Firms that inspect sewers, tanks and large pipes want to stop sending people into them. Their equipment supplier, who sells and services the machines, needs a small caged drone. It is lowered through a manhole, flown by radio, bumps into walls and flies on. There is no satellite signal and no light inside, so it must hold its place by itself and bring its own lamps. It films walls, roof and floor, records 4K video on board and sends a live picture. It carries no other payload.

Crews work beside an open manhole with gloves and few tools. They must change a battery or a bent piece of cage on the spot. They already own chargers for 14.8 V packs with an XT60 plug and a five-pole balance plug, so the packs must suit these. The air is damp and dusty, water drips from roofs, and it is 0 to 35 °C. Explosive atmospheres are excluded.

| Target | Value |
|---|---|
| Yearly volume | 150 |
| Openings to pass | 450 mm; craft at most 430 mm wide |
| Height | at most 240 mm |
| Take-off mass | 1,400 g |
| Mean power in flight | 370 W |
| Flight time | 12 minutes |
| Wall contact | 1.5 m/s, undamaged |
| Camera view | straight up to straight down |
| Light in flight | at least 8,000 lm |
| Changing a cage piece | no tools, 2 minutes |
| Changing the battery | no tools, 1 minute |
| Cost to make | at most €1,900, including tooling spread over the first year |

**Design reasoning**

**1. What a bump costs**

I expect about 1.5 kg. At 1.5 m/s that is ½ × 1.5 × 1.5² = 1.7 J, which the cage must take without reaching a blade. The hardest hit is tail first. I estimate that the 475 g pack then pushes its holder with 500 N, about 1,050 m/s². The 85 g camera head then loads its two supports with about 90 N together.

**2. A drum, not a ball**

A ball is limited to the 240 mm height, but two 127 mm propellers side by side already span 254 mm. Four separate propeller guards would leave the camera and lamps bare. I choose a flat plate at mid-height with upright C-shaped hoops round it: 398.5 mm across and 210 mm high. That leaves just under 26 mm each side in a 450 mm opening.

**3. Rotors squeezed between battery and cage**

The pack stands on edge under the plate, in a bay 34 mm wide. With 3 mm to the blades, a side hit may leave only 1 mm, and almost nothing with the lowest pack in the highest bay. I give them 6 mm, so the rotor centres lie at 17 + 6 + 63.5 = 86.5 mm in x and y. On the diagonal the tips reach 122.3 + 63.5 = 185.8 mm, which is 6.4 mm inside the hoops.

- With the rotors still on a square, laying the 30 × 45 mm pack flat moves them out by 7.5 mm in x and y. The cage grows to 420 mm and leaves 15 mm each side in the opening.
- A 140 mm propeller needs a 430 mm cage and leaves 10 mm. Either change would also leave under 10 mm a side for bumpers within the 430 mm width.

Hover takes 1.53 × 9.81 / 4 = 3.8 N a rotor. Full thrust is about 7 N. The motors give 0.12 N m continuously, against an estimated 0.04 in hover and 0.08 at full thrust. They hang under the arms and turn in two ball bearings each.

An arm is 19 mm wide with an 8 mm slit for the motor leads. At the slit's inner end, 7 N × 61 mm on two strips of 5.5 × 3 mm gives 26 MPa.

**4. A cage that comes apart by hand**

Each of the ten hoops halves into a notch in the plate's rim. Two rubber rings, stretched through hooks at the hoop tips, pull it home with an estimated 19 N, more than the craft weighs. Screws would need a tool and small parts over an open manhole.

**5. Aluminium for plate and hoops**

Carbon laminate would take about 170 g off the roughly 400 g of plate and hoops, and would bring the craft to about 1,360 g before wiring. Its plate costs several times as much per area, and hoops are wear parts. The cost aim decides for 7075-T6: 3 mm for the deck, 2 mm for the hoops. An overloaded hoop bends, and the deck also carries away heat. The extra mass is the price.

**6. One camera for roof, front and floor**

A second camera for the roof would add mass and another video path. I tilt one head through ±90° about an axis 47 mm above the deck's middle. The servo rides in the head and its horn is fixed to the right upright; a pin turns in a bush on the left. Even 20 mm out of balance, the head needs 0.085 × 9.81 × 0.02 = 0.017 N m, and the servo gives 0.1.

The head sweeps a 36 mm radius and clears the stereo bar by 7 mm. Looking up, it reaches 176.5 mm forward. A flat wall against the two nose hoops stands at 199.25 × cos 19° = 188.4 mm.

A bought stereo camera module in the nose tracks the surroundings, so that the craft can hold its place.

**7. Light that needs the propellers' wind**

Four boards with four emitters of 625 lm give 10,000 lm. Each sheds about 8 W of heat through a folded bracket into the deck. Separate finned sinks would add mass. In still air the lamps overheat, so the flight board's firmware, which isn't part of this design yet, must dim them by two thermistors, to about a third.

The computer's 6 W go into a finned sink between louvres. The rear rotors draw air through these and out beside the battery. A fan would add a wearing part.

**8. The battery as a cartridge**

The pack slides in from the tail against foam: 24 × 30 mm at 20 kPa pushes with 14 N. A bar behind it slides up through two lips, snaps in at the lower one and is released by pinching. Floor and ledges hold the pack closely in height, so that it braces the bay's sides beside the blades.

These sides are closed. Slots would leave 4.6 mm of every 11.4 mm of wall, and in a side hit the stress peaks at their edges may pass the nylon's strength. The closed wall has no such edges and carries 4.6 / 11.4 = 0.4 of the stress. The pack can do without the air: I estimate its resistance at 0.012 Ω, so 32 A make 12 W, which warm its 475 g by about 12 K in 8 minutes. From 35 °C that makes 47 °C; LiPo cells usually bear 60 °C.

**9. Shells without moulds**

Fourteen shapes are nylon. Moulds at even €3,000 each would add 42,000 / 150 = €280 to every craft in the first year. I have them laser-sintered in PA12, which also allows hooded louvres, bosses and snap fingers without draft or slides.

**10. Wires that let things come off**

- Each motor has a three-pole plug under its arm.
- The battery socket stands on its own panel, so the housing lifts off without the main leads.
- The camera's flat loop is 170 mm long from its saddle; looking straight down takes 155 mm. Its wires do not cross, so pole 1 meets pole 8. A pole-for-pole lead must never replace it.
- Lamp leads run in a duct at the nose and under the boards.

**Making**

- Deck and hoops: routed from plate, anodised.
- Lamp brackets: laser-cut, bent once, tapped, anodised.
- Both heat sinks: sawn from extruded profile, anodised.
- Pivot bush: turned from acetal.
- Nylon parts: sintered; the bush seat and the pin hole are reamed.
- Five kinds of circuit board: made to order.
- Bought: motors, propellers, motor controller, computer, radio, stereo module, camera, recorder, servo, battery, rubber rings, fasteners.

**Assembly**

1. Screw spacers and motors under the deck; lay the lamp leads.
2. Build up power board, socket panel, motor controller, flight board, carrier, computer and sink.
3. Fit stereo bar, motor plugs, duct, saddle and ties.
4. Join the camera head to both uprights on the bench and lower it onto its pegs.
5. Fit the lamps, then clamp housing and battery bay through the deck with six shared screws.
6. Fit propellers, hoops and rubber rings.
7. Slide in the pack, push up its clip, park the balance plug in its pocket and only then plug in the power lead.

**Service**

Pulling the power plug is the only hard cut-off. To change a pack or a hoop, do that first; for a hoop, then unhook both rings and pull it straight out.

**Check**

- Volume, 150: met; no piece needs a mould.
- Width: met, 398.5 mm. Height: met, 210 mm. Bumpers may add at most 15 mm on each side, top and bottom.
- Mass: missed, about 1,530 g before wiring. Deck and hoops must be carbon after all, leaving 40 g for wiring, lamp cooling, bumpers, coating and an eye for the line; whether that is enough, and the price, have to be worked out.
- Mean power: missed. Rotors take 27.3 A × 14.8 V = 404 W, lamps 63 W and electronics about 15 W, together about 480 W. Even at 1,400 g the rotors take 404 × (1,400 / 1,530)^1.5 = 354 W, and the whole craft 354 + 63 + 15 = 432 W.
- Flight time: missed. 74 Wh / 480 W is 9 minutes to empty, so about 8 in use; at 432 W, about 9. Will the buyer accept this power and shorter flights?
- Wall contact: missed when one hoop takes the hit alone; I estimate that it bends above 0.9 m/s. A square hit on a spoke's end at 1.5 m/s also leaves a bend. Soft bumpers within the 430 mm width must take the other 1.7 − 0.6 = 1.1 J; thickness to be worked out. A level landing at 1.5 m/s should close the 6.4 mm blade gap by 3.4 mm; to be tested. If only two of the ten hoops take it, 3.4 × √(10 / 2) = 7.6 mm reaches a blade, so the bumpers must cover the hoops' tops and undersides too, within the 240 mm height. All these figures are for aluminium hoops and must be worked out again for carbon. Whether the battery's clip and lips take the 500 N of a tail hit, and the camera's supports their 90 N, isn't shown and must be calculated too.
- View: tilt met, ±90°, and straight up is clear. Straight down is missed in part: the lens looks through a 27 mm gap between the deck's nose and the stereo bar, which hide much of the picture. The nose must move back. The bar's face already stands 164 mm forward, only 24 mm short of a flat wall, so the bar needs another place with a clear view ahead; both have to be worked out.
- Light: 10,000 lm by rating; to be tested in flight at 35 °C, where the firmware may have to dim the lamps.
- Cage and battery changes: no tools needed; times to be tested in gloves.
- Chargers: met; 14.8 V pack with both plugs.
- Holding its place: not shown; tracking by the craft's own lamps, in dust and along bare walls, has to be tested.
- Video: a 4K recorder and a radio are aboard; recording, and the live picture's range in pipes and tanks, are to be tested.
- Lowering: the model has no eye for a line; its place has to be worked out.
- Damp, dust, drips and 0 to 35 °C: to be tested. The housing has open louvres and the camera case is not sealed. Only the motor controller is coated; the other boards must be coated too.
- Cost: not costed; the sum against €1,900 must be done before release. Mould-free nylon serves it; carbon plate does not.

Hazards:

- A cut pack can burn. Even with slotted sides I estimate that a side hit moves the bay by at most 3 mm toward the rear blades. Of the 6 mm between them, 3 mm stay free.
- A short ahead of the motor controller can start a fire. The pack therefore has a 100 A fuse under its wrap, at the root of the plus lead. A blown fuse would drop the craft, but the controller limits current to the plug's 60 A. I estimate that a short draws 14.8 V / 0.015 Ω = 1,000 A, which opens the fuse at once.

The model that follows still has deck and hoops of aluminium, no bumpers, no eye for a line, and nose and stereo bar in the camera's way. It must not be released like this.

design.py (build123d, millimetres) builds the pieces and their assembly, and ends with product, the parts list, where each made piece names the folder of its shop programs. Part 1 of 3:

FILE: design.py
"""Caged inspection quadcopter: a routed deck and ten hoops round sintered housings, four hanging rotors and a tilting camera."""
import math

from build123d import *


# Heights are from the middle of the deck; x is forward, y left.
# ---------------------------------------------------------------- cage
CAGE_R, CAGE_HALF = 199.25, 105
HOOP_T, HOOP_W, HOOP_FOOT_W = 2, 7, 8
HOOP_BEND, HOOP_BELLY, HOOP_KNEE = 64, 31, 50  # radius of the shoulder, height of its centre, angle at which the flatter crown takes over
HOOP_WAIST, WAIST_HIGH, HOOP_FLARE, FLARE_HIGH = 196.75, 22, 181.75, 3.8
HOOP_ANGLES = [side * a for side in (-1, 1) for a in (19, 45, 90, 135, 157.5)]
HOOK_TIP, HOOK_FINGER, HOOK_LOW, HOOK_SLOT, HOOK_BARB = 73, 84.5, 91.7, 2.7, 0.55
CORD_D, CORD_R = 2.5, 79.5
CORD_Z = CAGE_HALF - HOOP_FOOT_W - HOOK_SLOT / 2
LAP_R, LAP_PLAY, RELIEF = 190.25, 0.1, 1.7  # hoop and rim halve into each other at LAP_R, the notches set to the measured plate
LAP_LEAD = 0.6  # lead-in at the mouths of both notches

# ---------------------------------------------------------------- deck
DECK_Z, DECK_T = CAGE_HALF, 3
TOP, UNDER = DECK_T / 2, -DECK_T / 2
RIM_OUT, RIM_IN, RIM_GAP = 194.25, 188.25, 54
PAD_IN, PAD_OUT, PAD_W = 180.5, 199.05, 9
SPOKE_W, ARM_W, ARM_SLIT, SLIT_FROM, SLIT_TO = 6, 19, 8, 57, 101
NOSE_W, BEAM_X, BEAM_W, CHEEK_IN, CHEEK_OUT = 24, 112, 16, 44, 64
DECK_FILLET = 3
M2_CLEAR, M25_CLEAR, M3_CLEAR = 2.4, 2.9, 3.4

# ---------------------------------------------------------------- rotors
MOTOR_XY, MOTOR_D, MOTOR_PCD, MOTOR_PAD, SPACER_H = 86.5, 28, 16, 27, 5  # 2207 motor, "16 x 16" foot: four M3 on a 16 mm circle
MOTOR_Z = UNDER - SPACER_H
MOTOR_H, BASE_H, STATOR_D, STATOR_H, STATOR_Z = 20, 4.2, 22, 7, -6.5
PROP_D, PROP_PITCH, HUB_D, HUB_H, SHAFT_END = 127, 76, 13, 7, 34.5
ROTORS = {"front left": (1, 1), "rear left": (-1, 1), "rear right": (-1, -1), "front right": (1, -1)}
PHASE_R, PHASE_W, PHASE_H, PHASE_PITCH, PLUG_L, SOCKET_L = 82, 13, 5.2, 3.5, 12, 10  # an MR30 plug and socket meet under each arm
BLADE_AT = {"front left": -60, "rear left": 25, "rear right": 35, "front right": 60}
BLADE = [(4, 6.5, 2.4, -0.3), (13, 9, 1.8, -0.4), (22, 12.5, 1.4, -0.6), (31, 14.5, 1.2, -0.9), (40, 14.5, 1, -1.3), (49, 13, 0.9, -1.8), (57, 9.5, 0.8, -2.4), (PROP_D / 2 - 0.1, 4, 0.6, -3)]  # radius, chord, thickness, droop

# ---------------------------------------------------------------- upper housing
WALL = 1.6
TAIL, FRONT, STEP_FRONT = -134, 50, 66
TAIL_HALF, WAIST_HALF, WIDE_HALF, STEP_HALF = 24.5, 27, 34, 20
HOUSING_PLAN = [(TAIL, TAIL_HALF), (-80, TAIL_HALF), (-75, WAIST_HALF), (-48, WAIST_HALF), (-35, WIDE_HALF), (36, WIDE_HALF), (FRONT, 22)]
ROOF, STEP_ROOF, ROOF_EDGE, PLAN_CORNER = 41.5, 26, 4, 6
HUMP_FROM, HUMP_TO, HUMP_H, HUMP_R = -80, 28, 7, 26
LOUVRE_FROM, LOUVRE_TO, LOUVRE_Z, LOUVRE_PITCH, LOUVRES = -27, 31, 8.5, 4.7, 6
BOSSES = [(x, side * y) for x, y in ((-129.3, 19.8), (-53, 22.6), (12, 29.3)) for side in (1, -1)]
BOSS_D, BOSS_H = 7, 7
SOCKET_Z, SOCKET_HOLES = 23, 21  # XT60 panel socket
PANEL_HALF, PANEL_TOP, PANEL_PLAY = 14.7, 30, 0.3  # its panel stands on the deck and fills a notch in the rear wall
PANEL_SCREWS = [(TAIL + 5.3, side * 9) for side in (1, -1)]
ANTENNA_X, ANTENNA_Y = -50, 19.5
PILOT_X, PILOT_Z = -7, 26
ARCH_D, ARCH_Z = 7.4, TOP + 0.3  # way of the rear motors' leads through their hoods

# ---------------------------------------------------------------- battery
BAY_FROM, BAY_TO, BAY_HALF, BAY_FLOOR, BAY_WALL, BAY_SIDE, EAR_T = -114, 30, 17, -54, 1.7, 1.6, 5  # room for a pack that has swollen by 2.5%
BED_T, LEDGE_W, HEAD_ROOM = 2.2, 6, 2  # the pack fits closely between the floor and two ledges, and so braces the bay's sides, which a knock would push into the rear blades
GUSSET_L, GUSSET_H = 10, 5
MOUTH_L, MOUTH_LEAD = 1.5, 0.4
SLOT_X, SLOT_PITCH, SLOTS = 16, 13.6, 9  # in the floor only: the sides stay closed, for strength beside the blades
CELL_L, CELL_W, CELL_H = 146, 30, 45  # the pack is ordered 44.5 to 45 high
FOAM_T, FOAM_FITTED = 8, 5.5  # a soft pad at the bay's front presses with 14 N and takes up 1.5 mm of the pack's length each way
CELL_TAIL = BAY_TO - BAY_WALL - FOAM_FITTED - CELL_L
CLIP_W, CLIP_T, CLIP_TENON, CLIP_PLAY, CLIP_LEAD, LIP_RIM = 12, 4.5, 6, 0.25, 0.8, 5  # a bar behind the pack, in two lips of the bay
FINGER_L, FINGER_T, FINGER_GAP, BARB_RISE, BARB_L = 22, 1.6, 1.4, 0.9, 3.5
BALANCE_Z, BALANCE_W, BALANCE_H, BALANCE_IN, TONGUE_LIFT, GRIP_L, GRIP_H = -59, 15, 5.7, 11, 0.5, 20, 8.5

# ---------------------------------------------------------------- electronics
PCB_T = 1.6
STACK_X, STACK_SQUARE, STACK_GAP = -62, 30.5, 4  # 30.5 mm controller stack, M3
ESC_Z = TOP + STACK_GAP
MAIN_Y, BRANCH_Y = 7.5, 10.5  # each battery pad of the controller takes a main lead and a lead to the power board; plus lies to the left
GROMMET_Z, GROMMET_LIP = ESC_Z + PCB_T + STACK_GAP, 1.5
FLIGHT_Z, FLIGHT_SIZE = GROMMET_Z + GROMMET_LIP, 37
POWER_X, POWER_SIZE, POWER_HOLES, POWER_POST = -105.5, (37, 43), (29, 24), 3
POWER_PAD, POWER_PAD_X = (16, 24, 3.5), -3.7  # passes the lamp drivers' heat to the deck
CAN_X, CAN_D, CAN_L, CAN_LEG, CRADLE_W, CRADLE_T = STACK_X - 21.5, 8, 15, 6, 6, 1.2
CARRIER_X, CARRIER_SIZE, MODULE_SIZE, MODULE_HOLES, CARRIER_POST = 4, (78, 50), (55, 40), (48, 33), 8
POWER_Z, CARRIER_Z = TOP + POWER_POST, TOP + CARRIER_POST
MODULE_GAP, MODULE_T, CHIP_H, SINK_GAP, PAD_T, MEZZANINE_Y = 3, 1.2, 1.2, 2, 1, 16.5  # the pad is squeezed by a fifth
MODULE_Z = CARRIER_Z + PCB_T + MODULE_GAP
SINK_Z = MODULE_Z + MODULE_T + SINK_GAP
SINK_BASE, FIN_T, FIN_H, FIN_PITCH, FINS = 2, 1, 18, 5.5, 8
RADIO_X, RADIO_SIZE, RADIO_Z, RADIO_HOLES, RADIO_EAR_Z = -67, (78, 30, 15), 24, (62, 37), 31
COAX_X, PORT_Y, PORT_Z = 23, -9, 7  # the radio's two MMCX sockets and its JST SH socket
# sockets on the boards: x, y from the board's middle, and the way that the mouth faces
FLIGHT_PLUGS = {"motors": (0, 15, 90), "power": (0, -15, 270), "computer": (15, 0, 0)}
CARRIER_PLUGS = {"camera": (35.5, 4.5, 0), "stereo": (35.5, -10, 0), "power": (-33.5, -7, 180), "flight": (-33.5, 10, 180), "radio": (-33.5, -18, 180), "pilot": (-11, 22.3, 90)}
POWER_PLUGS = {"battery": (-4.5, 16.6, 90), "left": (9.5, 18.3, 90), "right": (9.5, -18.3, 270), "carrier": (-2.5, -18.3, 270), "flight": (-12, -18.5, 90)}
LINK_PLUGS = {"loop": (2, 2.5, 180), "servo": (2, -9, 180), "recorder": (2, -1, 180), "imager": (2, 7.5, 180)}
SH_PITCH, PH_PITCH, VH_PITCH = 1, 2, 3.96  # JST plugs
SH_HIGH, PH_HIGH, VH_HIGH = 6.3, 8, 16.5  # their heights when mated from above
SADDLE_X, SADDLE_L, SADDLE_W, SADDLE_TOP = 47.5, 5, 24, 11.4  # the camera loop and the stereo cable are tied down here

# ---------------------------------------------------------------- nose
DUCT_FROM, DUCT_TOP, DUCT_WALL, TIE_Y, TIE_X, ARM_TIE_R = 78, 8.4, 1.2, 39, 88, PHASE_R - SOCKET_L / 2
BAR_HALF, BAR_BACK, BAR_SEAM, BAR_FACE, BAR_TOP, BAR_LOW, COVER_TOP = 53.5, 147, 161, 164, 4, -21.6, -2.2
STEREO_BASE, STEREO_Y, STEREO_Z = 64, 11, -11.9
COVER_SCREWS = [(y, z) for y in (-5, 22) for z in (-0.2, -23.2)]
STEREO_SCREWS = [STEREO_Y - 25, STEREO_Y + 25]
BAR_SCREWS = [(x, side * 49) for x in (133.5, 142) for side in (1, -1)]
TILT_X, TILT_Z = 144, 47
POST_IN, POST_OUT, POST_W, FOOT_L, TOE_L, BARREL_D, BARREL_END = 54.3, 62.3, 12, 23, 30, 13, 29.6
FOOT_SCREWS = [(TILT_X + dx, side * (POST_IN + POST_OUT) / 2) for side in (1, -1) for dx in (-7.5, 7.5)]
FOOT_PEGS = [(TILT_X + dx, side * (POST_IN + POST_OUT) / 2) for side in (1, -1) for dx in (-12.5, 12.5)]  # they set both ends of the tilt axis in line
PEG_D, PEG_L = M25_CLEAR - 0.1, 2.5
HEAD_IN, HEAD_OUT, HEAD_D, HORN_D, HORN_T, HORN_PCR = -48, -52, 20, 18, 2, 6.4
BUSH_D, BUSH_BORE, BUSH_L, BUSH_FLANGE, BUSH_LIP, PIN_D, PIN_L = 5, 3.15, 8, 8, 0.7, 3, 16

# ---------------------------------------------------------------- camera, from the tilt axis
LENS_Y, LENS_Z, CASE_SIZE = 2, -5, 40
CASE_BACK, CASE_FACE, HOOD_END, LID_BACK, LID_LOW = -11, 9, 27, -22.5, -32.5
CASE_CORNER, LID_ROUND, LID_CORNER, LID_EAR, EAR_D = 3, 9, 7, 4, 5.4
COWL_FROM, COWL_TO, COWL_W, COWL_TOP, COWL_ROUND, COWL_WALL = -17, 7, 31, 21, 8, 1.3
CASE_EARS = [(LENS_Y + i * 20.4, LENS_Z + k * 20.4) for i in (-1, 1) for k in (-1, 1)]
CASE_BOSS_END, PIN_SEAT = BARREL_END - BUSH_LIP - 0.6, PIN_D - 0.03  # the servo locates the camera along the axis; the pin is shut in at both ends
SERVO_TAB, SERVO_MID, SERVO_HOLES = -38, -5.5, 28  # 23 x 12 x 27 micro servo, 4.8 mm spline
IMAGER_X, IMAGER_HOLES, RECORDER_X, RECORDER_HOLES = -2, 25, -13.5, 27
COOLER_SIZE, COOLER_BASE, COOLER_FIN_H, COOLER_PITCH, COOLER_FINS = (32, 21), 1.5, 4.5, 3.8, 8  # the recorder's sink looks out of the lid's back
COOLER_X = RECORDER_X - 2 - 0.8 * PAD_T
LINK_SIZE, LINK_PLAY, LINK_RAIL = (14, 28), 0.2, 1.2  # the link board slides into two grooves under the cowl, and the lid shuts it in
LINK_X, LINK_Z = CASE_BACK + LINK_PLAY + LINK_SIZE[0] / 2, LENS_Z + CASE_SIZE / 2 - WALL
BRAID_T = 2.4
BRAID_SLOT = [(-16, 22), (-12.5, 18), (-7.5, 15.5), (-7.5, 22)]  # where the loop dives into the cowl
BRAID_Y = [LENS_Y + LINK_PLUGS["loop"][1] + (k - 2.5) * 2.2 for k in range(6)]

# ---------------------------------------------------------------- lamps
LAMP_X, LAMP_Y, LAMP_FACING, LAMP_LEAN = 168.3, 88.5, 33, 38
BRACKET_W, BRACKET_T, BRACKET_R, BRACKET_LEG, BRACKET_FOOT, BRACKET_HEEL = 35, 1.5, 1.5, 14.5, 20, 22
BRACKET_HOLES = [(-16, side * 7) for side in (1, -1)]
LAMP_SIZE, LAMP_T, LAMP_MID, FOIL_T, LUG_T = (34, 16), 1, 5.7, 0.2, 0.5
LAMP_HOLES = [(-4.6, -4.2), (14.2, 4.2)]
EMITTERS = [(x, y) for x in (1.6, 8.2) for y in (-3.3, 3.3)]
LAMP_PLUG_X, SENSOR_TURN, SENSOR_L = -11.8, LAMP_FACING + 120, 11

ON_FLOOR = (Align.CENTER, Align.CENTER, Align.MIN)
CUT = Mode.SUBTRACT


# ---------------------------------------------------------------- helpers
def grid(dx, dy, x=0, y=0):
    """The four corners of a hole pattern."""
    return [(x + i * dx / 2, y + k * dy / 2) for i in (1, -1) for k in (1, -1)]


def polar(r, angle):
    return r * math.cos(math.radians(angle)), r * math.sin(math.radians(angle))


def facing(point, way):
    """A place whose z points the given way."""
    return Location(Plane(origin=point, z_dir=way))


def rod(a, b, d, mode=Mode.ADD):
    """A round boss or hole from a to b."""
    with Locations(facing(a, Vector(b) - Vector(a))):
        Cylinder(d / 2, (Vector(b) - Vector(a)).length, align=ON_FLOOR, mode=mode)


def taper(a, b, d_a, d_b, mode=Mode.ADD):
    """A cone or a lead-in from a to b."""
    with Locations(facing(a, Vector(b) - Vector(a))):
        Cone(d_a / 2, d_b / 2, (Vector(b) - Vector(a)).length, align=ON_FLOOR, mode=mode)


def block(xs, ys, zs, mode=Mode.ADD, r=0, about=Axis.Z):
    """A block between limits, its edges along one axis rounded."""
    (x0, x1), (y0, y1), (z0, z1) = sorted(xs), sorted(ys), sorted(zs)
    solid = Solid.make_box(x1 - x0, y1 - y0, z1 - z0, Plane(origin=(x0, y0, z0)))
    add(solid.fillet(r, solid.edges().filter_by(about)) if r else solid, mode=mode)


def across(y):
    """The side-view plane at y: sketch x is x, sketch y is z; it extrudes toward -y."""
    return Plane.XZ.offset(-y)


def motor_place(name):
    """A motor's mounting face; its x points to the middle of the craft."""
    i, k = ROTORS[name]
    return Pos(i * MOTOR_XY, k * MOTOR_XY, MOTOR_Z) * Rot(0, 0, math.degrees(math.atan2(-k, -i)))


def lamp_place(side, up):
    """A lamp bracket's seat on the deck; its x points outward."""
    return Pos(LAMP_X, side * LAMP_Y, up * TOP) * Rot(0, 0, side * LAMP_FACING) * Rot(0 if up > 0 else 180, 0, 0)


def lamp_face():
    """The leaning face of a lamp bracket, from where the bend ends: x across, y up the slope."""
    outer = BRACKET_R + BRACKET_T
    dx, dz = polar(1, LAMP_LEAN)
    return Plane(origin=(outer * (dx - 1), 0, outer * (dz + 1)), x_dir=(0, 1, 0), z_dir=(dx, 0, dz))


def lamp_board_place(side, up):
    """Every lamp board has its plug toward the nose."""
    return lamp_place(side, up) * Location(lamp_face()) * Pos(0, LAMP_MID, FOIL_T) * Rot(0, 0, 0 if side * up > 0 else 180)


MOTOR_HOLES = [polar(MOTOR_PCD / 2, a) for a in (45, 135, 225, 315)]
STACK_HOLES = grid(STACK_SQUARE, STACK_SQUARE, STACK_X)
POWER_POSTS = grid(*POWER_HOLES, POWER_X)
CARRIER_POSTS = grid(*MODULE_HOLES, CARRIER_X)
RADIO_SCREWS = grid(*RADIO_HOLES, RADIO_X)
LAMP_SCREWS = [tuple((lamp_place(side, 1) * Pos(*hole)).position)[:2] for side in (1, -1) for hole in BRACKET_HOLES]
SENSOR_SCREWS = LAMP_SCREWS[::3]  # the rear screw of each side
BRACKET_TAPS = [(way * x, LAMP_MID + way * y) for way in (1, -1) for x, y in LAMP_HOLES]
HORN_SCREWS = [(TILT_X + dx, TILT_Z + dz) for dx, dz in (polar(HORN_PCR, a) for a in (90, 210, 330))]
DECK_M3 = STACK_HOLES + [tuple((motor_place(n) * Pos(*hole)).position)[:2] for n in ROTORS for hole in MOTOR_HOLES]
DECK_M25 = BOSSES + PANEL_SCREWS + POWER_POSTS + CARRIER_POSTS + BAR_SCREWS + FOOT_SCREWS + FOOT_PEGS + LAMP_SCREWS
# x, y, length, width: the rear rotors draw air in at the louvres, along the boards and out through the outlets beside the battery
AIR_OUTLETS = [(x, side * y, length, width) for x, y, length, width in ((-89, 20.6, 18, 4.6), (-66, 21.7, 17, 6.8)) for side in (1, -1)]
DECK_WINDOWS = [(STACK_X, 0, 24, 22), (-33, 0, 16, 32), (CARRIER_X, 0, 38, 40), (40, 0, 20, 13)]  # under the boards


# ---------------------------------------------------------------- deck and cage
def housing_plan(grow=0.0):
    with BuildSketch() as plan:
        Polygon(*HOUSING_PLAN[::-1], *[(x, -y) for x, y in HOUSING_PLAN], align=None)
        fillet(plan.vertices(), PLAN_CORNER)
        if grow:
            offset(amount=grow)
    return plan.sketch


def deck_plan():
    """Rim, spokes, arms, floor and nose as one plate, without its screw holes and hoop notches."""
    motor_r = math.hypot(MOTOR_XY, MOTOR_XY)
    with BuildSketch() as web:
        Circle(RIM_OUT)
        Circle(RIM_IN, mode=CUT)
        for a in HOOP_ANGLES:
            with Locations(Rot(0, 0, a) * Pos((PAD_IN + PAD_OUT) / 2, 0)):
                RectangleRounded(PAD_OUT - PAD_IN, PAD_W, 2)
        for a in (45, 90, 135, 180, 225, 270, 315):
            with Locations(Rot(0, 0, a) * Pos(LAP_R / 2, 0)):
                Rectangle(LAP_R, SPOKE_W)
        for a in (45, 135, 225, 315):
            with Locations(Rot(0, 0, a) * Pos(motor_r / 2, 0)):
                Rectangle(motor_r, ARM_W)
            with Locations(polar(motor_r, a)):
                Circle(MOTOR_PAD / 2)
        add(housing_plan(1))
        with Locations((FRONT, 0)):
            RectangleRounded(2 * (STEP_FRONT - FRONT + 1), 2 * STEP_HALF + 2, 4)
        with Locations(((STEP_FRONT + BEAM_X) / 2, 0)):
            Rectangle(BEAM_X - STEP_FRONT, NOSE_W)
        with Locations((BEAM_X, 0)):
            RectangleRounded(BEAM_W, 2 * CHEEK_OUT, 4)
        for side in (1, -1):
            with Locations(((BEAM_X + PAD_IN) / 2, side * (CHEEK_IN + CHEEK_OUT) / 2)):
                Rectangle(PAD_IN - BEAM_X, CHEEK_OUT - CHEEK_IN)
            with Locations(Pos(LAMP_X, side * LAMP_Y) * Rot(0, 0, side * LAMP_FACING) * Pos(-BRACKET_FOOT / 2, 0)):
                RectangleRounded(BRACKET_FOOT + 1, BRACKET_HEEL + 4, 2)
            with Locations(Pos(TAIL - 10, side * 10) * Rot(0, 0, side * 35)):
                Rectangle(34, 4)  # braces of the tail spoke
        with Locations((BAR_BACK - 0.3, 0)):
            Rectangle(60, 2 * RIM_GAP, align=(Align.MIN, Align.CENTER), mode=CUT)
    plate = web.face()
    with BuildSketch() as plan:
        add(Face(plate.outer_wire().offset_2d(DECK_FILLET).offset_2d(-DECK_FILLET)))
        with Locations((BAR_BACK - 0.3, 0)):
            Rectangle(10, 2 * RIM_GAP, align=(Align.MIN, Align.CENTER), mode=CUT)
        with Locations(*[(BAR_BACK + 0.4, side * (RIM_GAP - 0.7)) for side in (1, -1)]):
            Circle(2, mode=CUT)  # reliefs for the corners of the stereo bar
        for window in plate.inner_wires():
            r = 2 * DECK_FILLET if Face(window).area > 2500 else DECK_FILLET * 0.6
            add(Face(window.offset_2d(-r).offset_2d(r)), mode=CUT)
        for a in (45, 135, 225, 315):
            with Locations(Rot(0, 0, a) * Pos((SLIT_FROM + SLIT_TO) / 2, 0)):
                SlotOverall(SLIT_TO - SLIT_FROM, ARM_SLIT, mode=CUT)
            with Locations(polar(motor_r, a)):
                Circle(4, mode=CUT)
        for x, y, length, width in DECK_WINDOWS:
            with Locations((x, y)):
                RectangleRounded(length, width, 5, mode=CUT)
        for x, y, length, width in AIR_OUTLETS:
            with Locations((x, y)):
                RectangleRounded(length, width, 2, mode=CUT)
        with Locations(*[(SADDLE_X, side * (SADDLE_W / 2 + 2.5)) for side in (1, -1)]):
            SlotOverall(7, 5, mode=CUT)  # for the tie of the camera loop
        with Locations((97, 0)):
            SlotOverall(26, 6, mode=CUT)  # way of the stereo cable
    return plan.sketch


def make_deck():
    plan = deck_plan()
    with BuildPart() as deck:
        with BuildSketch():
            add(plan)
            for a in HOOP_ANGLES:
                with Locations(Rot(0, 0, a) * Pos(LAP_R, 0)):
                    Rectangle(12, HOOP_T + LAP_PLAY, align=(Align.MIN, Align.CENTER), mode=CUT)
                    with Locations((RELIEF / 2, 0)):
                        SlotCenterToCenter(HOOP_T + LAP_PLAY, RELIEF, rotation=90, mode=CUT)
                    with Locations((PAD_OUT - LAP_R, 0)):
                        RegularPolygon((HOOP_T + LAP_PLAY) / 2 + LAP_LEAD, 4, mode=CUT)
            with Locations(*DECK_M3):
                Circle(M3_CLEAR / 2, mode=CUT)
            with Locations(*DECK_M25):
                Circle(M25_CLEAR / 2, mode=CUT)
        extrude(amount=TOP, both=True)
    return deck.part


def hoop_crown(bend, top):
    """Centre and radius of the arc that leads a shoulder on to the level at top."""
    dx, dy = polar(1, HOOP_KNEE)
    radius = (top - HOOP_BELLY - bend * dy) / (1 - dy)
    return (CAGE_R - HOOP_BEND + (bend - radius) * dx, top - radius), radius


def hoop_plan(notched=True):
    """A hoop lying flat: x is the distance from the craft's axis, y the height."""
    shoulder, under, inner = (CAGE_R - HOOP_BEND, HOOP_BELLY), CAGE_HALF - HOOP_FOOT_W, CAGE_R - HOOP_W
    with BuildSketch() as plan:
        with BuildLine():
            dip = TangentArc((HOOP_WAIST, 0), ((HOOP_WAIST + CAGE_R) / 2, WAIST_HIGH / 2), tangent=(0, 1))
            TangentArc(dip @ 1, (CAGE_R, WAIST_HIGH), tangent=dip % 1)
            Line((CAGE_R, WAIST_HIGH), (CAGE_R, HOOP_BELLY))
            CenterArc(shoulder, HOOP_BEND, 0, HOOP_KNEE)
            crown = CenterArc(*hoop_crown(HOOP_BEND, CAGE_HALF), HOOP_KNEE, 90 - HOOP_KNEE)
            Line(crown @ 1, (HOOK_TIP + 7, CAGE_HALF))
            CenterArc((HOOK_TIP + 7, CAGE_HALF - 7), 7, 90, 90)
            Line((HOOK_TIP, CAGE_HALF - 7), (HOOK_TIP, HOOK_LOW + 5))
            CenterArc((HOOK_TIP + 5, HOOK_LOW + 5), 5, 180, 90)
            Polyline((HOOK_TIP + 5, HOOK_LOW), (HOOK_FINGER, HOOK_LOW), (HOOK_FINGER, under - 2))
            CenterArc((HOOK_FINGER + 2, under - 2), 2, 90, 90)
            crown = CenterArc(*hoop_crown(HOOP_BEND - HOOP_W, under), HOOP_KNEE, 90 - HOOP_KNEE)
            Line((HOOK_FINGER + 2, under), crown @ 1)
            CenterArc(shoulder, HOOP_BEND - HOOP_W, 0, HOOP_KNEE)
            Line((inner, HOOP_BELLY), (inner, WAIST_HIGH))
            TangentArc((inner, WAIST_HIGH), (HOOP_FLARE, FLARE_HIGH), tangent=(0, -1))
            Line((HOOP_FLARE, FLARE_HIGH), (HOOP_FLARE, 0))
            mirror(about=Plane.XZ)
        make_face()
        if notched:
            with Locations((LAP_R, 0)):
                Rectangle(12, DECK_T + LAP_PLAY, align=(Align.MAX, Align.CENTER), mode=CUT)
                with Locations((-RELIEF / 2, 0)):
                    SlotCenterToCenter(DECK_T + LAP_PLAY, RELIEF, rotation=90, mode=CUT)
            with Locations((HOOP_FLARE, 0)):
                RegularPolygon((DECK_T + LAP_PLAY) / 2 + LAP_LEAD, 4, mode=CUT)
            for up in (1, -1):
                with Locations((CORD_R + 0.4, up * CORD_Z)):
                    SlotCenterToCenter(0.8, HOOK_SLOT, mode=CUT)
                with Locations((CORD_R, up * (CORD_Z + HOOK_BARB / 2))):
                    Rectangle(8, HOOK_SLOT - HOOK_BARB, align=(Align.MIN, Align.CENTER), mode=CUT)
    return plan.sketch


def make_hoop():
    # the blades run 6.4 mm inside it: 10 N on a foot closes that by 0.8 mm, a level landing at 1.5 m/s by 3.4 mm, with 290 MPa in a spoke and 250 in the bow (yield 500)
    plan = hoop_plan()
    with BuildPart() as hoop:
        extrude(plan, amount=HOOP_T / 2, both=True)
    return hoop.part


def make_cord_ring():
    """An endless rubber cord as it lies stretched through the ten hooks."""
    with BuildPart() as ring:
        with BuildLine() as path:
            FilletPolyline(*[polar(CORD_R + 0.2, a) for a in sorted(HOOP_ANGLES)], radius=4, close=True)
        way = path.wire()
        with BuildSketch(Plane(origin=way @ 0, z_dir=way % 0)):
            Circle(CORD_D / 2)
        sweep(path=way)
    return ring.part


# ---------------------------------------------------------------- rotors
def make_motor_spacer():
    with BuildPart() as spacer:
        with BuildSketch():
            Circle(MOTOR_D / 2 - 2.5)
            with Locations(*MOTOR_HOLES):
                Circle(M3_CLEAR / 2, mode=CUT)
            Circle(4.5, mode=CUT)
        extrude(amount=SPACER_H)
    return spacer.part


def make_motor_base():
    with BuildPart() as base:
        with BuildSketch():
            Circle(8.5)
            for a in (45, 135):
                SlotOverall(MOTOR_PCD + 8, 6, rotation=a)
            with Locations((9, 0)):
                Rectangle(8, 7)  # cradle of the three leads
            with Locations(*MOTOR_HOLES):
                Circle(1.5, mode=CUT)
        extrude(amount=-BASE_H)
        rod((0, 0, 0), (0, 0, -14.5), 11)
        rod((0, 0, 0), (0, 0, -14.5), 7.6, CUT)
        rod((0, 0, 0), (0, 0, -6.5), 9, CUT)  # seats of two 684 bearings
        rod((0, 0, -10.5), (0, 0, -14.5), 9, CUT)
    return base.part


def make_motor_stator():
    with BuildPart() as stator:
        with BuildSketch(Plane.XY.offset(STATOR_Z)):
            Circle(STATOR_D / 2)
            Circle(STATOR_D / 2 - 0.8, mode=CUT)
            with PolarLocations(STATOR_D / 2, 12, 15):
                Rectangle(3, 1.4, mode=CUT)
            with PolarLocations(8.4, 12):
                Rectangle(4.4, 1.6)
            Circle(6.7)
            Circle(5.5, mode=CUT)
        extrude(amount=-STATOR_H)
    return stator.part


def make_motor_winding():
    with BuildPart() as winding:
        with PolarLocations(8.4, 12):
            with Locations((0, 0, STATOR_Z - STATOR_H / 2)):
                Box(3, 3.4, STATOR_H + 2.6)
                Box(3, 1.6, STATOR_H, mode=CUT)
        with BuildSketch(Plane.XY.offset(STATOR_Z + 0.3)):
            Circle(7.4)
            Circle(6.2, mode=CUT)
        extrude(amount=1)  # the leads from coil to coil
    return winding.part


def make_motor_bell():
    """Steel ring, spoked cap and shaft; the M5 end takes the propeller."""
    r = MOTOR_D / 2
    with BuildPart() as bell:
        with BuildSketch(Plane.XZ):
            Polygon((r, -5), (r - 1.1, -5), (r - 1.1, -16), (r - 2.6, -17.2), (4, -17.2), (2.7, -16), (2.7, -14.5), (2, -14.5), (2, -2.5), (2.7, -2.5), (2.7, -0.8), (0, -0.8),
                    (0, -SHAFT_END), (2.1, -SHAFT_END), (2.5, 0.4 - SHAFT_END), (2.5, -MOTOR_H), (HUB_D / 2, -MOTOR_H), (r - 2.5, -18.6), (r, -16.2), align=None)
        revolve(axis=Axis.Z)
        with BuildSketch(Plane.XY.offset(-15)):
            with PolarLocations(9.6, 6):
                RectangleRounded(4.6, 5.6, 1.8)
        extrude(amount=-6, mode=CUT)
    return bell.part


def make_motor_magnets():
    with BuildPart() as magnets:
        with BuildSketch(Plane.XY.offset(STATOR_Z)):
            Circle(MOTOR_D / 2 - 1.1)
            Circle(STATOR_D / 2 + 0.3, mode=CUT)
            with PolarLocations(STATOR_D / 2 + 0.5, 14):
                Rectangle(2, 1, mode=CUT)
        extrude(amount=-STATOR_H)
    return magnets.part


def make_motor_plug():
    """MR30 plug on a motor's leads; x runs outward along the arm."""
    with BuildPart() as plug:
        block((0, PLUG_L), (-PHASE_W / 2, PHASE_W / 2), (-PHASE_H, 0), r=1, about=Axis.X)
        block((0, 6), (0.7 - PHASE_W / 2, PHASE_W / 2 - 0.7), (0.7 - PHASE_H, -0.7), CUT, 0.6, Axis.X)
    return plug.part


def make_motor_socket():
    """MR30 socket on the controller's leads."""
    with BuildPart() as socket:
        block((-SOCKET_L, 0), (-PHASE_W / 2, PHASE_W / 2), (-PHASE_H, 0), r=1, about=Axis.X)
        block((0, 5.9), (0.68 - PHASE_W / 2, PHASE_W / 2 - 0.68), (0.68 - PHASE_H, -0.68), r=0.6, about=Axis.X)
    return socket.part


def make_propeller(hand):
    """hand 1 turns anticlockwise seen from above."""
    with BuildPart() as blade:
        for r, chord, thick, droop in BLADE:
            twist = min(math.degrees(math.atan(PROP_PITCH / (2 * math.pi * r))), 32)
            with BuildSketch(Plane(origin=(r, 0, droop - HUB_H / 2), x_dir=(0, *polar(1, hand * twist)), z_dir=(1, 0, 0))):
                with BuildLine():
                    ThreePointArc((-chord / 2, 0.15), (0, thick * 0.8), (chord / 2, 0.15))
                    Line((chord / 2, 0.15), (chord / 2, -0.15))
                    ThreePointArc((chord / 2, -0.15), (0, -thick * 0.2 - 0.1), (-chord / 2, -0.15))
                    Line((-chord / 2, -0.15), (-chord / 2, 0.15))
                make_face()
        loft()
    with BuildPart() as propeller:
        rod((0, 0, 0), (0, 0, -HUB_H), HUB_D)
        with PolarLocations(0, 3):
            add(blade.part)
        rod((0, 0, 0), (0, 0, -HUB_H), 5.05, CUT)
    return propeller.part


# ---------------------------------------------------------------- housings
def hump(shrink=0.0):
    """The swelling of the roof: an arc turned about a lengthwise axis."""
    axis_z = ROOF + HUMP_H - HUMP_R
    with BuildPart() as body:
        with BuildSketch(Plane.XZ):
            with BuildLine():
                ThreePointArc((HUMP_FROM - 2, ROOF - 0.5 - shrink), ((HUMP_FROM + HUMP_TO) / 2, ROOF + HUMP_H - shrink), (HUMP_TO + 2, ROOF - 0.5 - shrink))
                Polyline((HUMP_TO + 2, ROOF - 0.5 - shrink), (HUMP_TO + 2, axis_z), (HUMP_FROM - 2, axis_z), (HUMP_FROM - 2, ROOF - 0.5 - shrink))
            make_face()
        revolve(axis=Axis((0, 0, axis_z), (1, 0, 0)))
        split(bisect_by=Plane.XY.offset(ROOF - 4))
    return body.part


def housing_body(shrink=0.0):
    plan, crown = housing_plan(-shrink), hump(shrink)
    with BuildPart() as step:
        block((FRONT - 10, STEP_FRONT - shrink), (shrink - STEP_HALF, STEP_HALF - shrink), (TOP, STEP_ROOF - shrink), r=4 - shrink)
        fillet(step.edges().group_by(Axis.Z)[-1], 2.5 - shrink)
    with BuildPart() as body:
        extrude(Pos(0, 0, TOP) * plan, amount=ROOF - TOP - shrink)
        fillet(body.edges().group_by(Axis.Z)[-1], ROOF_EDGE - shrink)
        add(step.part)
        add(crown)
    return body.part


def make_housing():
    skin, room = housing_body(), housing_body(WALL)
    heights = [LOUVRE_Z + k * LOUVRE_PITCH for k in range(LOUVRES)]
    with BuildPart() as housing:
        add(skin)
        add(room, mode=CUT)
        # louvres: a sloping slat over each slot
        with BuildSketch(Plane.YZ.offset(LOUVRE_FROM)):
            for z in heights:
                Polygon((WIDE_HALF - 0.5, z), (WIDE_HALF + 1.8, z), (WIDE_HALF + 1.8, z + 0.6), (WIDE_HALF - 0.5, z + 3), align=None)
            mirror(about=Plane.YZ)
        extrude(amount=LOUVRE_TO - LOUVRE_FROM)
        for side in (1, -1):
            for z in heights:
                block((LOUVRE_FROM, LOUVRE_TO), (side * (WIDE_HALF - 3), side * (WIDE_HALF + 3)), (z - 1.7, z), CUT)
            block((11, 13), (side * (WIDE_HALF - 3), side * (WIDE_HALF - 0.7)), (TOP, ROOF - 4))  # mullion
            # arches for the motor leads
            taper((-40, side * 29.5, TOP), (-42, side * 33.2, TOP), 11, 10)
            rod((-38, side * 25.8, ARCH_Z), (-43, side * 35, ARCH_Z), ARCH_D, CUT)
            rod((28, side * 28, TOP + 1), (38, side * 38, TOP + 1), 8, CUT)
            rod((ANTENNA_X, side * ANTENNA_Y, ROOF - 3), (ANTENNA_X, side * ANTENNA_Y, ROOF + 1), 4, CUT)
        block((-60, 0), (-50, 50), (TOP - 8, TOP), CUT)
        for x, y in BOSSES:
            rod((x, y, TOP), (x, y, TOP + BOSS_H), BOSS_D)
            rod((x, y, TOP), (x, y, TOP + 5.8), 3.5, CUT)
        for x, y in RADIO_SCREWS:
            rod((x, y, RADIO_EAR_Z + 2), (x, y, ROOF - 1), 6)
            rod((x, y, RADIO_EAR_Z + 2), (x, y, RADIO_EAR_Z + 7.4), 3, CUT)
        block((TAIL - 1, TAIL + 3), (-PANEL_HALF - PANEL_PLAY, PANEL_HALF + PANEL_PLAY), (TOP - 5, PANEL_TOP + PANEL_PLAY), CUT, 2, Axis.X)
        block((STEP_FRONT - 3, STEP_FRONT + 1), (-12, 13.5), (TOP - 3, 22), CUT, 2, Axis.X)  # way out for the nose's cables
        rod((PILOT_X, WIDE_HALF - WALL, PILOT_Z), (PILOT_X, WIDE_HALF + 1.9, PILOT_Z), 7)
        rod((PILOT_X, WIDE_HALF - 3, PILOT_Z), (PILOT_X, WIDE_HALF + 3, PILOT_Z), 3.2, CUT)
    return housing.part


def make_socket_panel():
    """Holds the battery socket on the deck, so that the housing lifts off without the main leads; its ribs lie behind the notch's edges."""
    inside, toe = TAIL + WALL + PANEL_PLAY, PANEL_SCREWS[0][0] + BOSS_D / 2
    with BuildPart() as panel:
        block((TAIL, TAIL + WALL), (-PANEL_HALF, PANEL_HALF), (TOP, PANEL_TOP))
        fillet(panel.edges().filter_by(Axis.X).group_by(Axis.Z)[-1], 2)
        block((TAIL, toe), (-PANEL_HALF, PANEL_HALF), (TOP, TOP + 2))
        for side in (1, -1):
            block((TAIL, inside), (side * (PANEL_HALF - 1), side * PANEL_HALF), (TOP, PANEL_TOP - 2))
            with BuildSketch(across(side * (PANEL_HALF + 0.1) + 1.1)):
                Polygon((inside, TOP), (toe, TOP), (toe, TOP + BOSS_H), (inside + 2, PANEL_TOP - 2), (inside, PANEL_TOP - 2), align=None)
            extrude(amount=2.2)
            rod((TAIL, side * SOCKET_HOLES / 2, SOCKET_Z), (TAIL + WALL, side * SOCKET_HOLES / 2, SOCKET_Z), M25_CLEAR, CUT)
        for x, y in PANEL_SCREWS:
            block((TAIL, toe), (y - math.copysign(BOSS_D / 2, y), math.copysign(PANEL_HALF, y)), (TOP, TOP + BOSS_H))
            rod((x, y, TOP), (x, y, TOP + 5.8), 3.5, CUT)
        block((TAIL - 1, TAIL + 3), (-8, 8), (SOCKET_Z - 4.3, SOCKET_Z + 4.3), CUT, 1, Axis.X)
        for z in (10, 14):  # air to the power board
            block((TAIL - 1, TAIL + 3), (-11.5, 11.5), (z, z + 2.2), CUT, 1, Axis.X)
    return panel.part


def make_battery_bay():
    inner, rail, bed = BAY_HALF - BAY_SIDE, UNDER - EAR_T, BAY_FLOOR + BED_T
    with BuildPart() as bay:
        block((BAY_FROM, BAY_TO), (-BAY_HALF, BAY_HALF), (BAY_FLOOR, UNDER))
        fillet(bay.edges().filter_by(Axis.X).group_by(Axis.Z)[0], 1.5)
        block((BAY_FROM, BAY_TO - BAY_WALL), (-inner, inner), (bed, UNDER), CUT)
        for x, lead in ((BAY_FROM, MOUTH_LEAD), (BAY_FROM + MOUTH_L, 0)):  # lead-in for the pack
            with BuildSketch(Plane.YZ.offset(x)):
                with Locations((0, bed)):
                    Rectangle(2 * (inner + lead), UNDER - bed, align=(Align.CENTER, Align.MIN))
        loft(mode=CUT)
        with BuildSketch(Plane.XY.offset(BAY_FLOOR)):
            with Locations(*[(SLOT_X - k * SLOT_PITCH, 0) for k in range(SLOTS)]):
                SlotOverall(26, 6, rotation=120)
        extrude(amount=BED_T, mode=CUT)
        # straps over the battery, with the ears that are screwed to the deck
        with BuildSketch(Plane.XY.offset(UNDER)):
            for x, y in BOSSES[2::2]:
                with Locations((x, 0)):
                    SlotCenterToCenter(2 * y, BOSS_D, rotation=90)
            with Locations((BAY_FROM + 3, 0)):
                Rectangle(6, 2 * BAY_HALF)
            for x, y in BOSSES[:2]:
                with Locations(((x + BAY_FROM + 12) / 2, y)):
                    SlotCenterToCenter(BAY_FROM + 12 - x, BOSS_D)
            with Locations(*BOSSES):
                Circle(M25_CLEAR / 2, mode=CUT)
        extrude(amount=-EAR_T)
        for side in (1, -1):
            with BuildSketch(across(side * (BAY_HALF - BAY_SIDE / 2) + BAY_SIDE / 2)):
                Polygon((BAY_FROM - GUSSET_L, UNDER), (BAY_FROM - GUSSET_L, rail), (BAY_FROM, rail - GUSSET_H), (BAY_FROM, UNDER), align=None)
            extrude(amount=BAY_SIDE)
            # a ledge from the gusset to the front strap; it passes under the heads of the deck's screws
            block((BAY_FROM - GUSSET_L, BOSSES[-1][0]), (side * (BAY_HALF - LEDGE_W), side * BAY_HALF), (rail, UNDER - HEAD_ROOM))
        # lips of the floor and of the rear strap, each with an eye for the clip
        for width, zs in ((CLIP_W, (BAY_FLOOR, bed)), (CLIP_TENON, (rail, UNDER))):
            block((CELL_TAIL - CLIP_T - LIP_RIM, BAY_FROM + 3), (-width / 2 - LIP_RIM, width / 2 + LIP_RIM), zs, r=2)
            block((CELL_TAIL - CLIP_T, CELL_TAIL + 2 * CLIP_PLAY), (-width / 2 - CLIP_PLAY, width / 2 + CLIP_PLAY), zs, CUT)
        for x, y in STACK_HOLES + CARRIER_POSTS + POWER_POSTS + PANEL_SCREWS:
            rod((x, y, UNDER), (x, y, UNDER - HEAD_ROOM), 6.6, CUT)
        # pocket in which the balance plug is parked; a ramped tooth on a tongue of its floor drops into the plug's window
        roof, floor, half = BALANCE_Z + BALANCE_H / 2, BALANCE_Z - BALANCE_H / 2 - 0.6, BALANCE_W / 2 + 0.3
        block((BAY_FROM, BAY_FROM + BALANCE_IN + 2), (-half - 1.4, half + 1.4), (floor - 1.2, BAY_FLOOR + 0.5), r=1, about=Axis.X)
        block((BAY_FROM, BAY_FROM + BALANCE_IN), (-half, half), (floor, roof), CUT)
        for side in (1, -1):
            block((BAY_FROM, BAY_FROM + BALANCE_IN), (side * 5, side * 6), (floor - 2, floor), CUT)
        with BuildSketch(across(1.5)):
            Polygon((BAY_FROM, floor), (BAY_FROM + 3.5, floor), (BAY_FROM + 2, roof - BALANCE_H + TONGUE_LIFT), align=None)
        extrude(amount=3)
    return bay.part


def make_battery_clip():
    """Slides up through the bay's two lips, behind the pack; the barbs of its two fingers stand on the lower lip until they are pinched."""
    # the pack's push goes into both lips in shear, and none of it into the barbs
    half, tenon, bed, top, shoulder = CLIP_W / 2, CLIP_TENON / 2, BAY_FLOOR + BED_T, UNDER - CLIP_PLAY, UNDER - EAR_T - CLIP_PLAY
    with BuildPart() as clip:
        with BuildSketch(Plane.YZ.offset(CELL_TAIL)):
            side = [(half, BAY_FLOOR), (half, bed), (half + BARB_RISE, bed), (half + BARB_RISE, bed + 0.8), (half, bed + BARB_L), (half, shoulder - 2), (half - 2, shoulder), (tenon, shoulder), (tenon, top)]
            Polygon(*side, *[(-y, z) for y, z in side[::-1]], align=None)
            with Locations((0, BAY_FLOOR)):
                with GridLocations(CLIP_W - 2 * FINGER_T - FINGER_GAP, 0, 2, 1):
                    SlotOverall(2 * FINGER_L, FINGER_GAP, rotation=90, mode=CUT)
        extrude(amount=-CLIP_T)
        chamfer(clip.edges().group_by(Axis.Z)[-1], CLIP_LEAD)
    return clip.part


def make_battery_pad():
    with BuildPart() as pad:
        block((-FOAM_T, 0), (-12, 12), (-15, 15))
    return pad.part


def make_cable_saddle():
    # lifts the tied cables to the height of their sockets and bridges the lamp leads
    with BuildPart() as saddle:
        block((SADDLE_X - SADDLE_L / 2, SADDLE_X + SADDLE_L / 2), (-SADDLE_W / 2, SADDLE_W / 2), (TOP, SADDLE_TOP))
        fillet(saddle.edges().filter_by(Axis.Y).group_by(Axis.Z)[-1], 1.2)
        block((SADDLE_X - SADDLE_L, SADDLE_X + SADDLE_L), (2.5 - SADDLE_W / 2, SADDLE_W / 2 - 2.5), (TOP - 3, SADDLE_TOP - 3.5), CUT, 2, Axis.X)
    return saddle.part

def make_duct():
    half, beam = NOSE_W / 2, BEAM_W / 2
    with BuildPart() as duct:
        block((BEAM_X - beam, BEAM_X + beam), (-BAR_HALF, BAR_HALF), (TOP, DUCT_TOP))
        block((DUCT_FROM, BEAM_X), (-half, half), (TOP, DUCT_TOP))
        fillet(duct.edges().filter_by(Axis.Z).filter_by(lambda e: abs(abs(e.center().Y) - half) < 0.1 and e.center().X > DUCT_FROM + 1), 6)
        block((BEAM_X - beam + DUCT_WALL, BEAM_X + beam - DUCT_WALL), (-BAR_HALF, BAR_HALF), (TOP, DUCT_TOP - DUCT_WALL), CUT)
        block((DUCT_FROM, BEAM_X), (DUCT_WALL - half, half - DUCT_WALL), (TOP, DUCT_TOP - DUCT_WALL), CUT)
    return duct.part


# ---------------------------------------------------------------- stereo bar
def make_stereo_case():
    with BuildPart() as case:
        block((BAR_BACK, BAR_SEAM), (-BAR_HALF, BAR_HALF), (BAR_LOW, BAR_TOP), r=2, about=Axis.X)
        block((BAR_BACK + 3, BAR_SEAM), (BAR_HALF - 1, BAR_HALF + 2), (STEREO_Z - 3.5, STEREO_Z + 4), r=1, about=Axis.X)
        block((BAR_BACK + WALL, BAR_SEAM - WALL), (WALL - BAR_HALF, BAR_HALF - WALL), (BAR_LOW + WALL, BAR_TOP - WALL), CUT)
        block((BAR_BACK + WALL, BAR_SEAM), (WALL - BAR_HALF, BAR_HALF - WALL), (BAR_LOW + WALL, COVER_TOP - WALL), CUT)
        for y, z in COVER_SCREWS:
            rod((BAR_BACK + 1, y, z), (BAR_SEAM, y, z), 4.4)
            rod((BAR_SEAM - 5, y, z), (BAR_SEAM, y, z), 1.3, CUT)
        for y in STEREO_SCREWS:
            rod((BAR_BACK + 1, y, STEREO_Z), (BAR_BACK + 5, y, STEREO_Z), 7)
            rod((BAR_BACK, y, STEREO_Z), (BAR_BACK + 5, y, STEREO_Z), M25_CLEAR, CUT)
        for y in (BAR_HALF, -CHEEK_IN):  # brackets under the deck
            with BuildSketch(across(y)):
                Polygon((BAR_BACK + 1, UNDER), (129.5, UNDER), (121, -10), (140, -10), (BAR_BACK + 1, -17), align=None)
            extrude(amount=BAR_HALF - CHEEK_IN)
        for x, y in BAR_SCREWS:
            rod((x, y, UNDER), (x, y, UNDER - 6.2), 3.5, CUT)
        block((BAR_BACK - 1, BAR_BACK + 3), (-37, -27), (STEREO_Z - 3, STEREO_Z + 3), CUT, 2, Axis.X)  # for the plug
    return case.part


def make_stereo_cover():
    with BuildPart() as cover:
        block((BAR_SEAM, BAR_FACE), (-BAR_HALF, BAR_HALF), (BAR_LOW, COVER_TOP), r=2, about=Axis.X)
        fillet(cover.edges().group_by(Axis.X)[-1], 0.8)
        with BuildSketch(Plane.YZ.offset(BAR_SEAM)) as ears:
            with Locations((STEREO_Y, (BAR_LOW + COVER_TOP) / 2)):
                Rectangle(STEREO_BASE, COVER_TOP - BAR_LOW)
            with Locations(*COVER_SCREWS):
                Circle(2.2)
            fillet(ears.vertices().filter_by(lambda v: any(abs(v.X - y) < 2.1 for y, z in COVER_SCREWS)), 2.5)
        extrude(amount=1.5)
        for y, z in COVER_SCREWS:
            rod((BAR_SEAM + 1.5, y, z), (BAR_FACE, y, z), 3.8, CUT)
            rod((BAR_SEAM, y, z), (BAR_FACE, y, z), 2, CUT)
        for way in (1, -1):
            y = STEREO_Y + way * STEREO_BASE / 2
            taper((BAR_FACE - 1.6, y, STEREO_Z), (BAR_FACE, y, STEREO_Z), 8.6, 17.4, CUT)
            rod((BAR_SEAM, y, STEREO_Z), (BAR_FACE, y, STEREO_Z), 8.2, CUT)
    return cover.part


def make_stereo_module():
    with BuildPart() as module:
        block((BAR_BACK + 5, BAR_SEAM - 0.6), (STEREO_Y - 52, STEREO_Y + 39), (STEREO_Z - 7.5, STEREO_Z + 7.5), r=2, about=Axis.X)
        for way in (1, -1):
            y = STEREO_Y + way * STEREO_BASE / 2
            rod((BAR_SEAM - 1, y, STEREO_Z), (BAR_FACE - 1.3, y, STEREO_Z), 7.4)
            taper((BAR_FACE - 1.8, y, STEREO_Z), (BAR_FACE - 1.3, y, STEREO_Z), 4.6, 5.6, CUT)
        for y in STEREO_SCREWS:
            rod((BAR_BACK + 5, y, STEREO_Z), (BAR_BACK + 10, y, STEREO_Z), 2.5, CUT)
    return module.part


def make_lens_glass(d, rise):
    with BuildPart() as glass:
        with BuildSketch(Plane.XZ):
            with BuildLine():
                Polyline((0, rise), (0, 0), (d / 2, 0), (d / 2, 0.3))
                TangentArc((0, rise), (d / 2, 0.3), tangent=(1, 0))
            make_face()
        revolve(axis=Axis.Z)
    return glass.part


# ---------------------------------------------------------------- camera and its uprights
def foot(side):
    """The flared foot of an upright, with its two pegs."""
    with BuildPart() as shoe:
        with BuildSketch(across(POST_OUT if side > 0 else -POST_IN)):
            Polygon(*[(TILT_X + dx, z) for dx, z in (
                (-TOE_L / 2, TOP), (TOE_L / 2, TOP), (TOE_L / 2, TOP + 2), (FOOT_L / 2, 8), (POST_W / 2 - 1, 17), (1 - POST_W / 2, 17), (-FOOT_L / 2, 8), (-TOE_L / 2, TOP + 2))], align=None)
        extrude(amount=POST_OUT - POST_IN)
        for x, y in FOOT_PEGS[:2] if side > 0 else FOOT_PEGS[2:]:
            rod((x, y, TOP), (x, y, TOP - PEG_L), PEG_D)
        chamfer(shoe.edges().group_by(Axis.Z)[0], 0.4)
    return shoe.part


def make_left_upright():
    shoe = foot(1)
    with BuildPart() as web:
        with BuildSketch(Plane.YZ.offset(TILT_X)):
            with BuildLine():
                Polyline((BARREL_END + 1, TILT_Z - BARREL_D / 2 + 0.3), (BARREL_END + 1, TILT_Z), (POST_IN + 3, TILT_Z), (POST_IN + 3, 15), (POST_IN + 0.1, 15))
                RadiusArc((POST_IN + 0.1, 15), (BARREL_END + 1, TILT_Z - BARREL_D / 2 + 0.3), -26)
            make_face()
        extrude(amount=3.2, both=True)
        fillet(web.edges().filter_by(GeomType.CIRCLE), 1.5)
    with BuildPart() as upright:
        rod((TILT_X, BARREL_END, TILT_Z), (TILT_X, POST_OUT, TILT_Z), BARREL_D)
        fillet(upright.edges().filter_by(GeomType.CIRCLE), 1)
        block((TILT_X - POST_W / 2, TILT_X + POST_W / 2), (POST_IN + 0.3, POST_OUT - 0.3), (TOP, TILT_Z), r=3)
        add(web.part)
        add(shoe)
        with BuildSketch(Plane.YZ.offset(TILT_X)):
            with Locations((51.2, 36.4)):
                Ellipse(8.6, 4, rotation=-41)
        extrude(amount=10, both=True, mode=CUT)
        rod((TILT_X, BARREL_END, TILT_Z), (TILT_X, BARREL_END + BUSH_L + 3, TILT_Z), BUSH_D, CUT)
        for x, y in FOOT_SCREWS[:2]:
            rod((x, y, TOP), (x, y, TOP + 6.2), 3.5, CUT)
    return upright.part


def make_right_upright():
    shoe = foot(-1)
    with BuildPart() as upright:
        with BuildSketch(Plane.YZ.offset(TILT_X)) as side:
            Polygon((0.3 - POST_OUT, TOP), (-POST_IN - 0.3, TOP), (-POST_IN - 0.3, 13), (HEAD_IN, 29), (HEAD_IN, TILT_Z), (HEAD_OUT, TILT_Z), (HEAD_OUT, 36), (0.3 - POST_OUT, 18), align=None)
            fillet(side.vertices().filter_by(lambda v: 10 < v.Y < 30), 10)
        extrude(amount=POST_W / 2, both=True)
        rod((TILT_X, HEAD_IN, TILT_Z), (TILT_X, HEAD_OUT, TILT_Z), HEAD_D)
        add(shoe)
        rod((TILT_X, HEAD_IN, TILT_Z), (TILT_X, HEAD_OUT, TILT_Z), 7.9, CUT)
        taper((TILT_X, HEAD_OUT + 0.4, TILT_Z), (TILT_X, HEAD_OUT, TILT_Z), 7.9, 8.7, CUT)
        for x, z in HORN_SCREWS:
            rod((x, HEAD_IN, z), (x, HEAD_OUT, z), 1.3, CUT)
        for x, y in FOOT_SCREWS[2:]:
            rod((x, y, TOP), (x, y, TOP + 6.2), 3.5, CUT)
    return upright.part


def make_pivot_bush():
    bore, outside = BUSH_BORE / 2, BUSH_D / 2 + 0.03
    with BuildPart() as bush:
        with BuildSketch(Plane.XZ):
            Polygon((bore, 0.3 - BUSH_LIP), (bore + 0.3, -BUSH_LIP), (BUSH_FLANGE / 2, -BUSH_LIP), (BUSH_FLANGE / 2, 0), (outside, 0), (outside, BUSH_L - 0.6), (outside - 0.3, BUSH_L), (bore, BUSH_L), align=None)
        revolve(axis=Axis.Z)
    return bush.part


def case_side(inset=0.0):
    """The limits of the camera case in y and z."""
    half = CASE_SIZE / 2 - inset
    return (LENS_Y - half, LENS_Y + half), (LENS_Z - half, LENS_Z + half)


def cowl():
    """The swelling of the camera's roof over the link board; the seam of case and lid runs through it."""
    with BuildPart() as body:
        block((COWL_FROM, COWL_TO), (LENS_Y - COWL_W / 2, LENS_Y + COWL_W / 2), (COWL_TOP - COWL_ROUND - 1, COWL_TOP))
        fillet(body.edges().filter_by(Axis.Y).group_by(Axis.Z)[-1], COWL_ROUND)
        fillet(body.edges().filter_by(lambda e: abs(e.center().Y - LENS_Y) > 1 and e.center().Z > COWL_TOP - COWL_ROUND - 0.9), CASE_CORNER)
        with BuildSketch(across(BRAID_Y[-1] + BRAID_T / 2 + 0.3)):
            Polygon(*BRAID_SLOT, align=None)
        extrude(amount=BRAID_Y[-1] - BRAID_Y[0] + BRAID_T + 0.6, mode=CUT)
    return body.part


def lid_body(shrink=0.0):
    """The camera's back: the case's section, lengthened downward by a chin, drawn in over a quarter circle while its corners grow rounder."""
    high = case_side()[1][1]

    def section(x, inset, corner):
        with BuildSketch(Plane.YZ.offset(x)) as outline:
            with Locations((LENS_Y, (high + LID_LOW) / 2)):
                RectangleRounded(CASE_SIZE - 2 * inset, high - LID_LOW - 2 * inset, corner)
        return outline.sketch

    turns = [polar(1, angle) for angle in range(0, 91, 15)]
    sections = [section(LID_BACK + LID_ROUND - (LID_ROUND - shrink) * back, LID_ROUND - (LID_ROUND - shrink) * wide,
                        CASE_CORNER + (LID_CORNER - CASE_CORNER) * (1 - wide) - shrink * wide) for wide, back in turns]
    with BuildPart() as body:
        loft(sections)
        extrude(sections[0], amount=CASE_BACK - LID_BACK - LID_ROUND)
    return body.part


def card_slot():
    # way of the memory card, in the seam
    left = case_side()[0][1]
    block((RECORDER_X + PCB_T, RECORDER_X + PCB_T + 2), (left - 3, left + 1), (LENS_Z - 6.5, LENS_Z + 6.5), CUT)
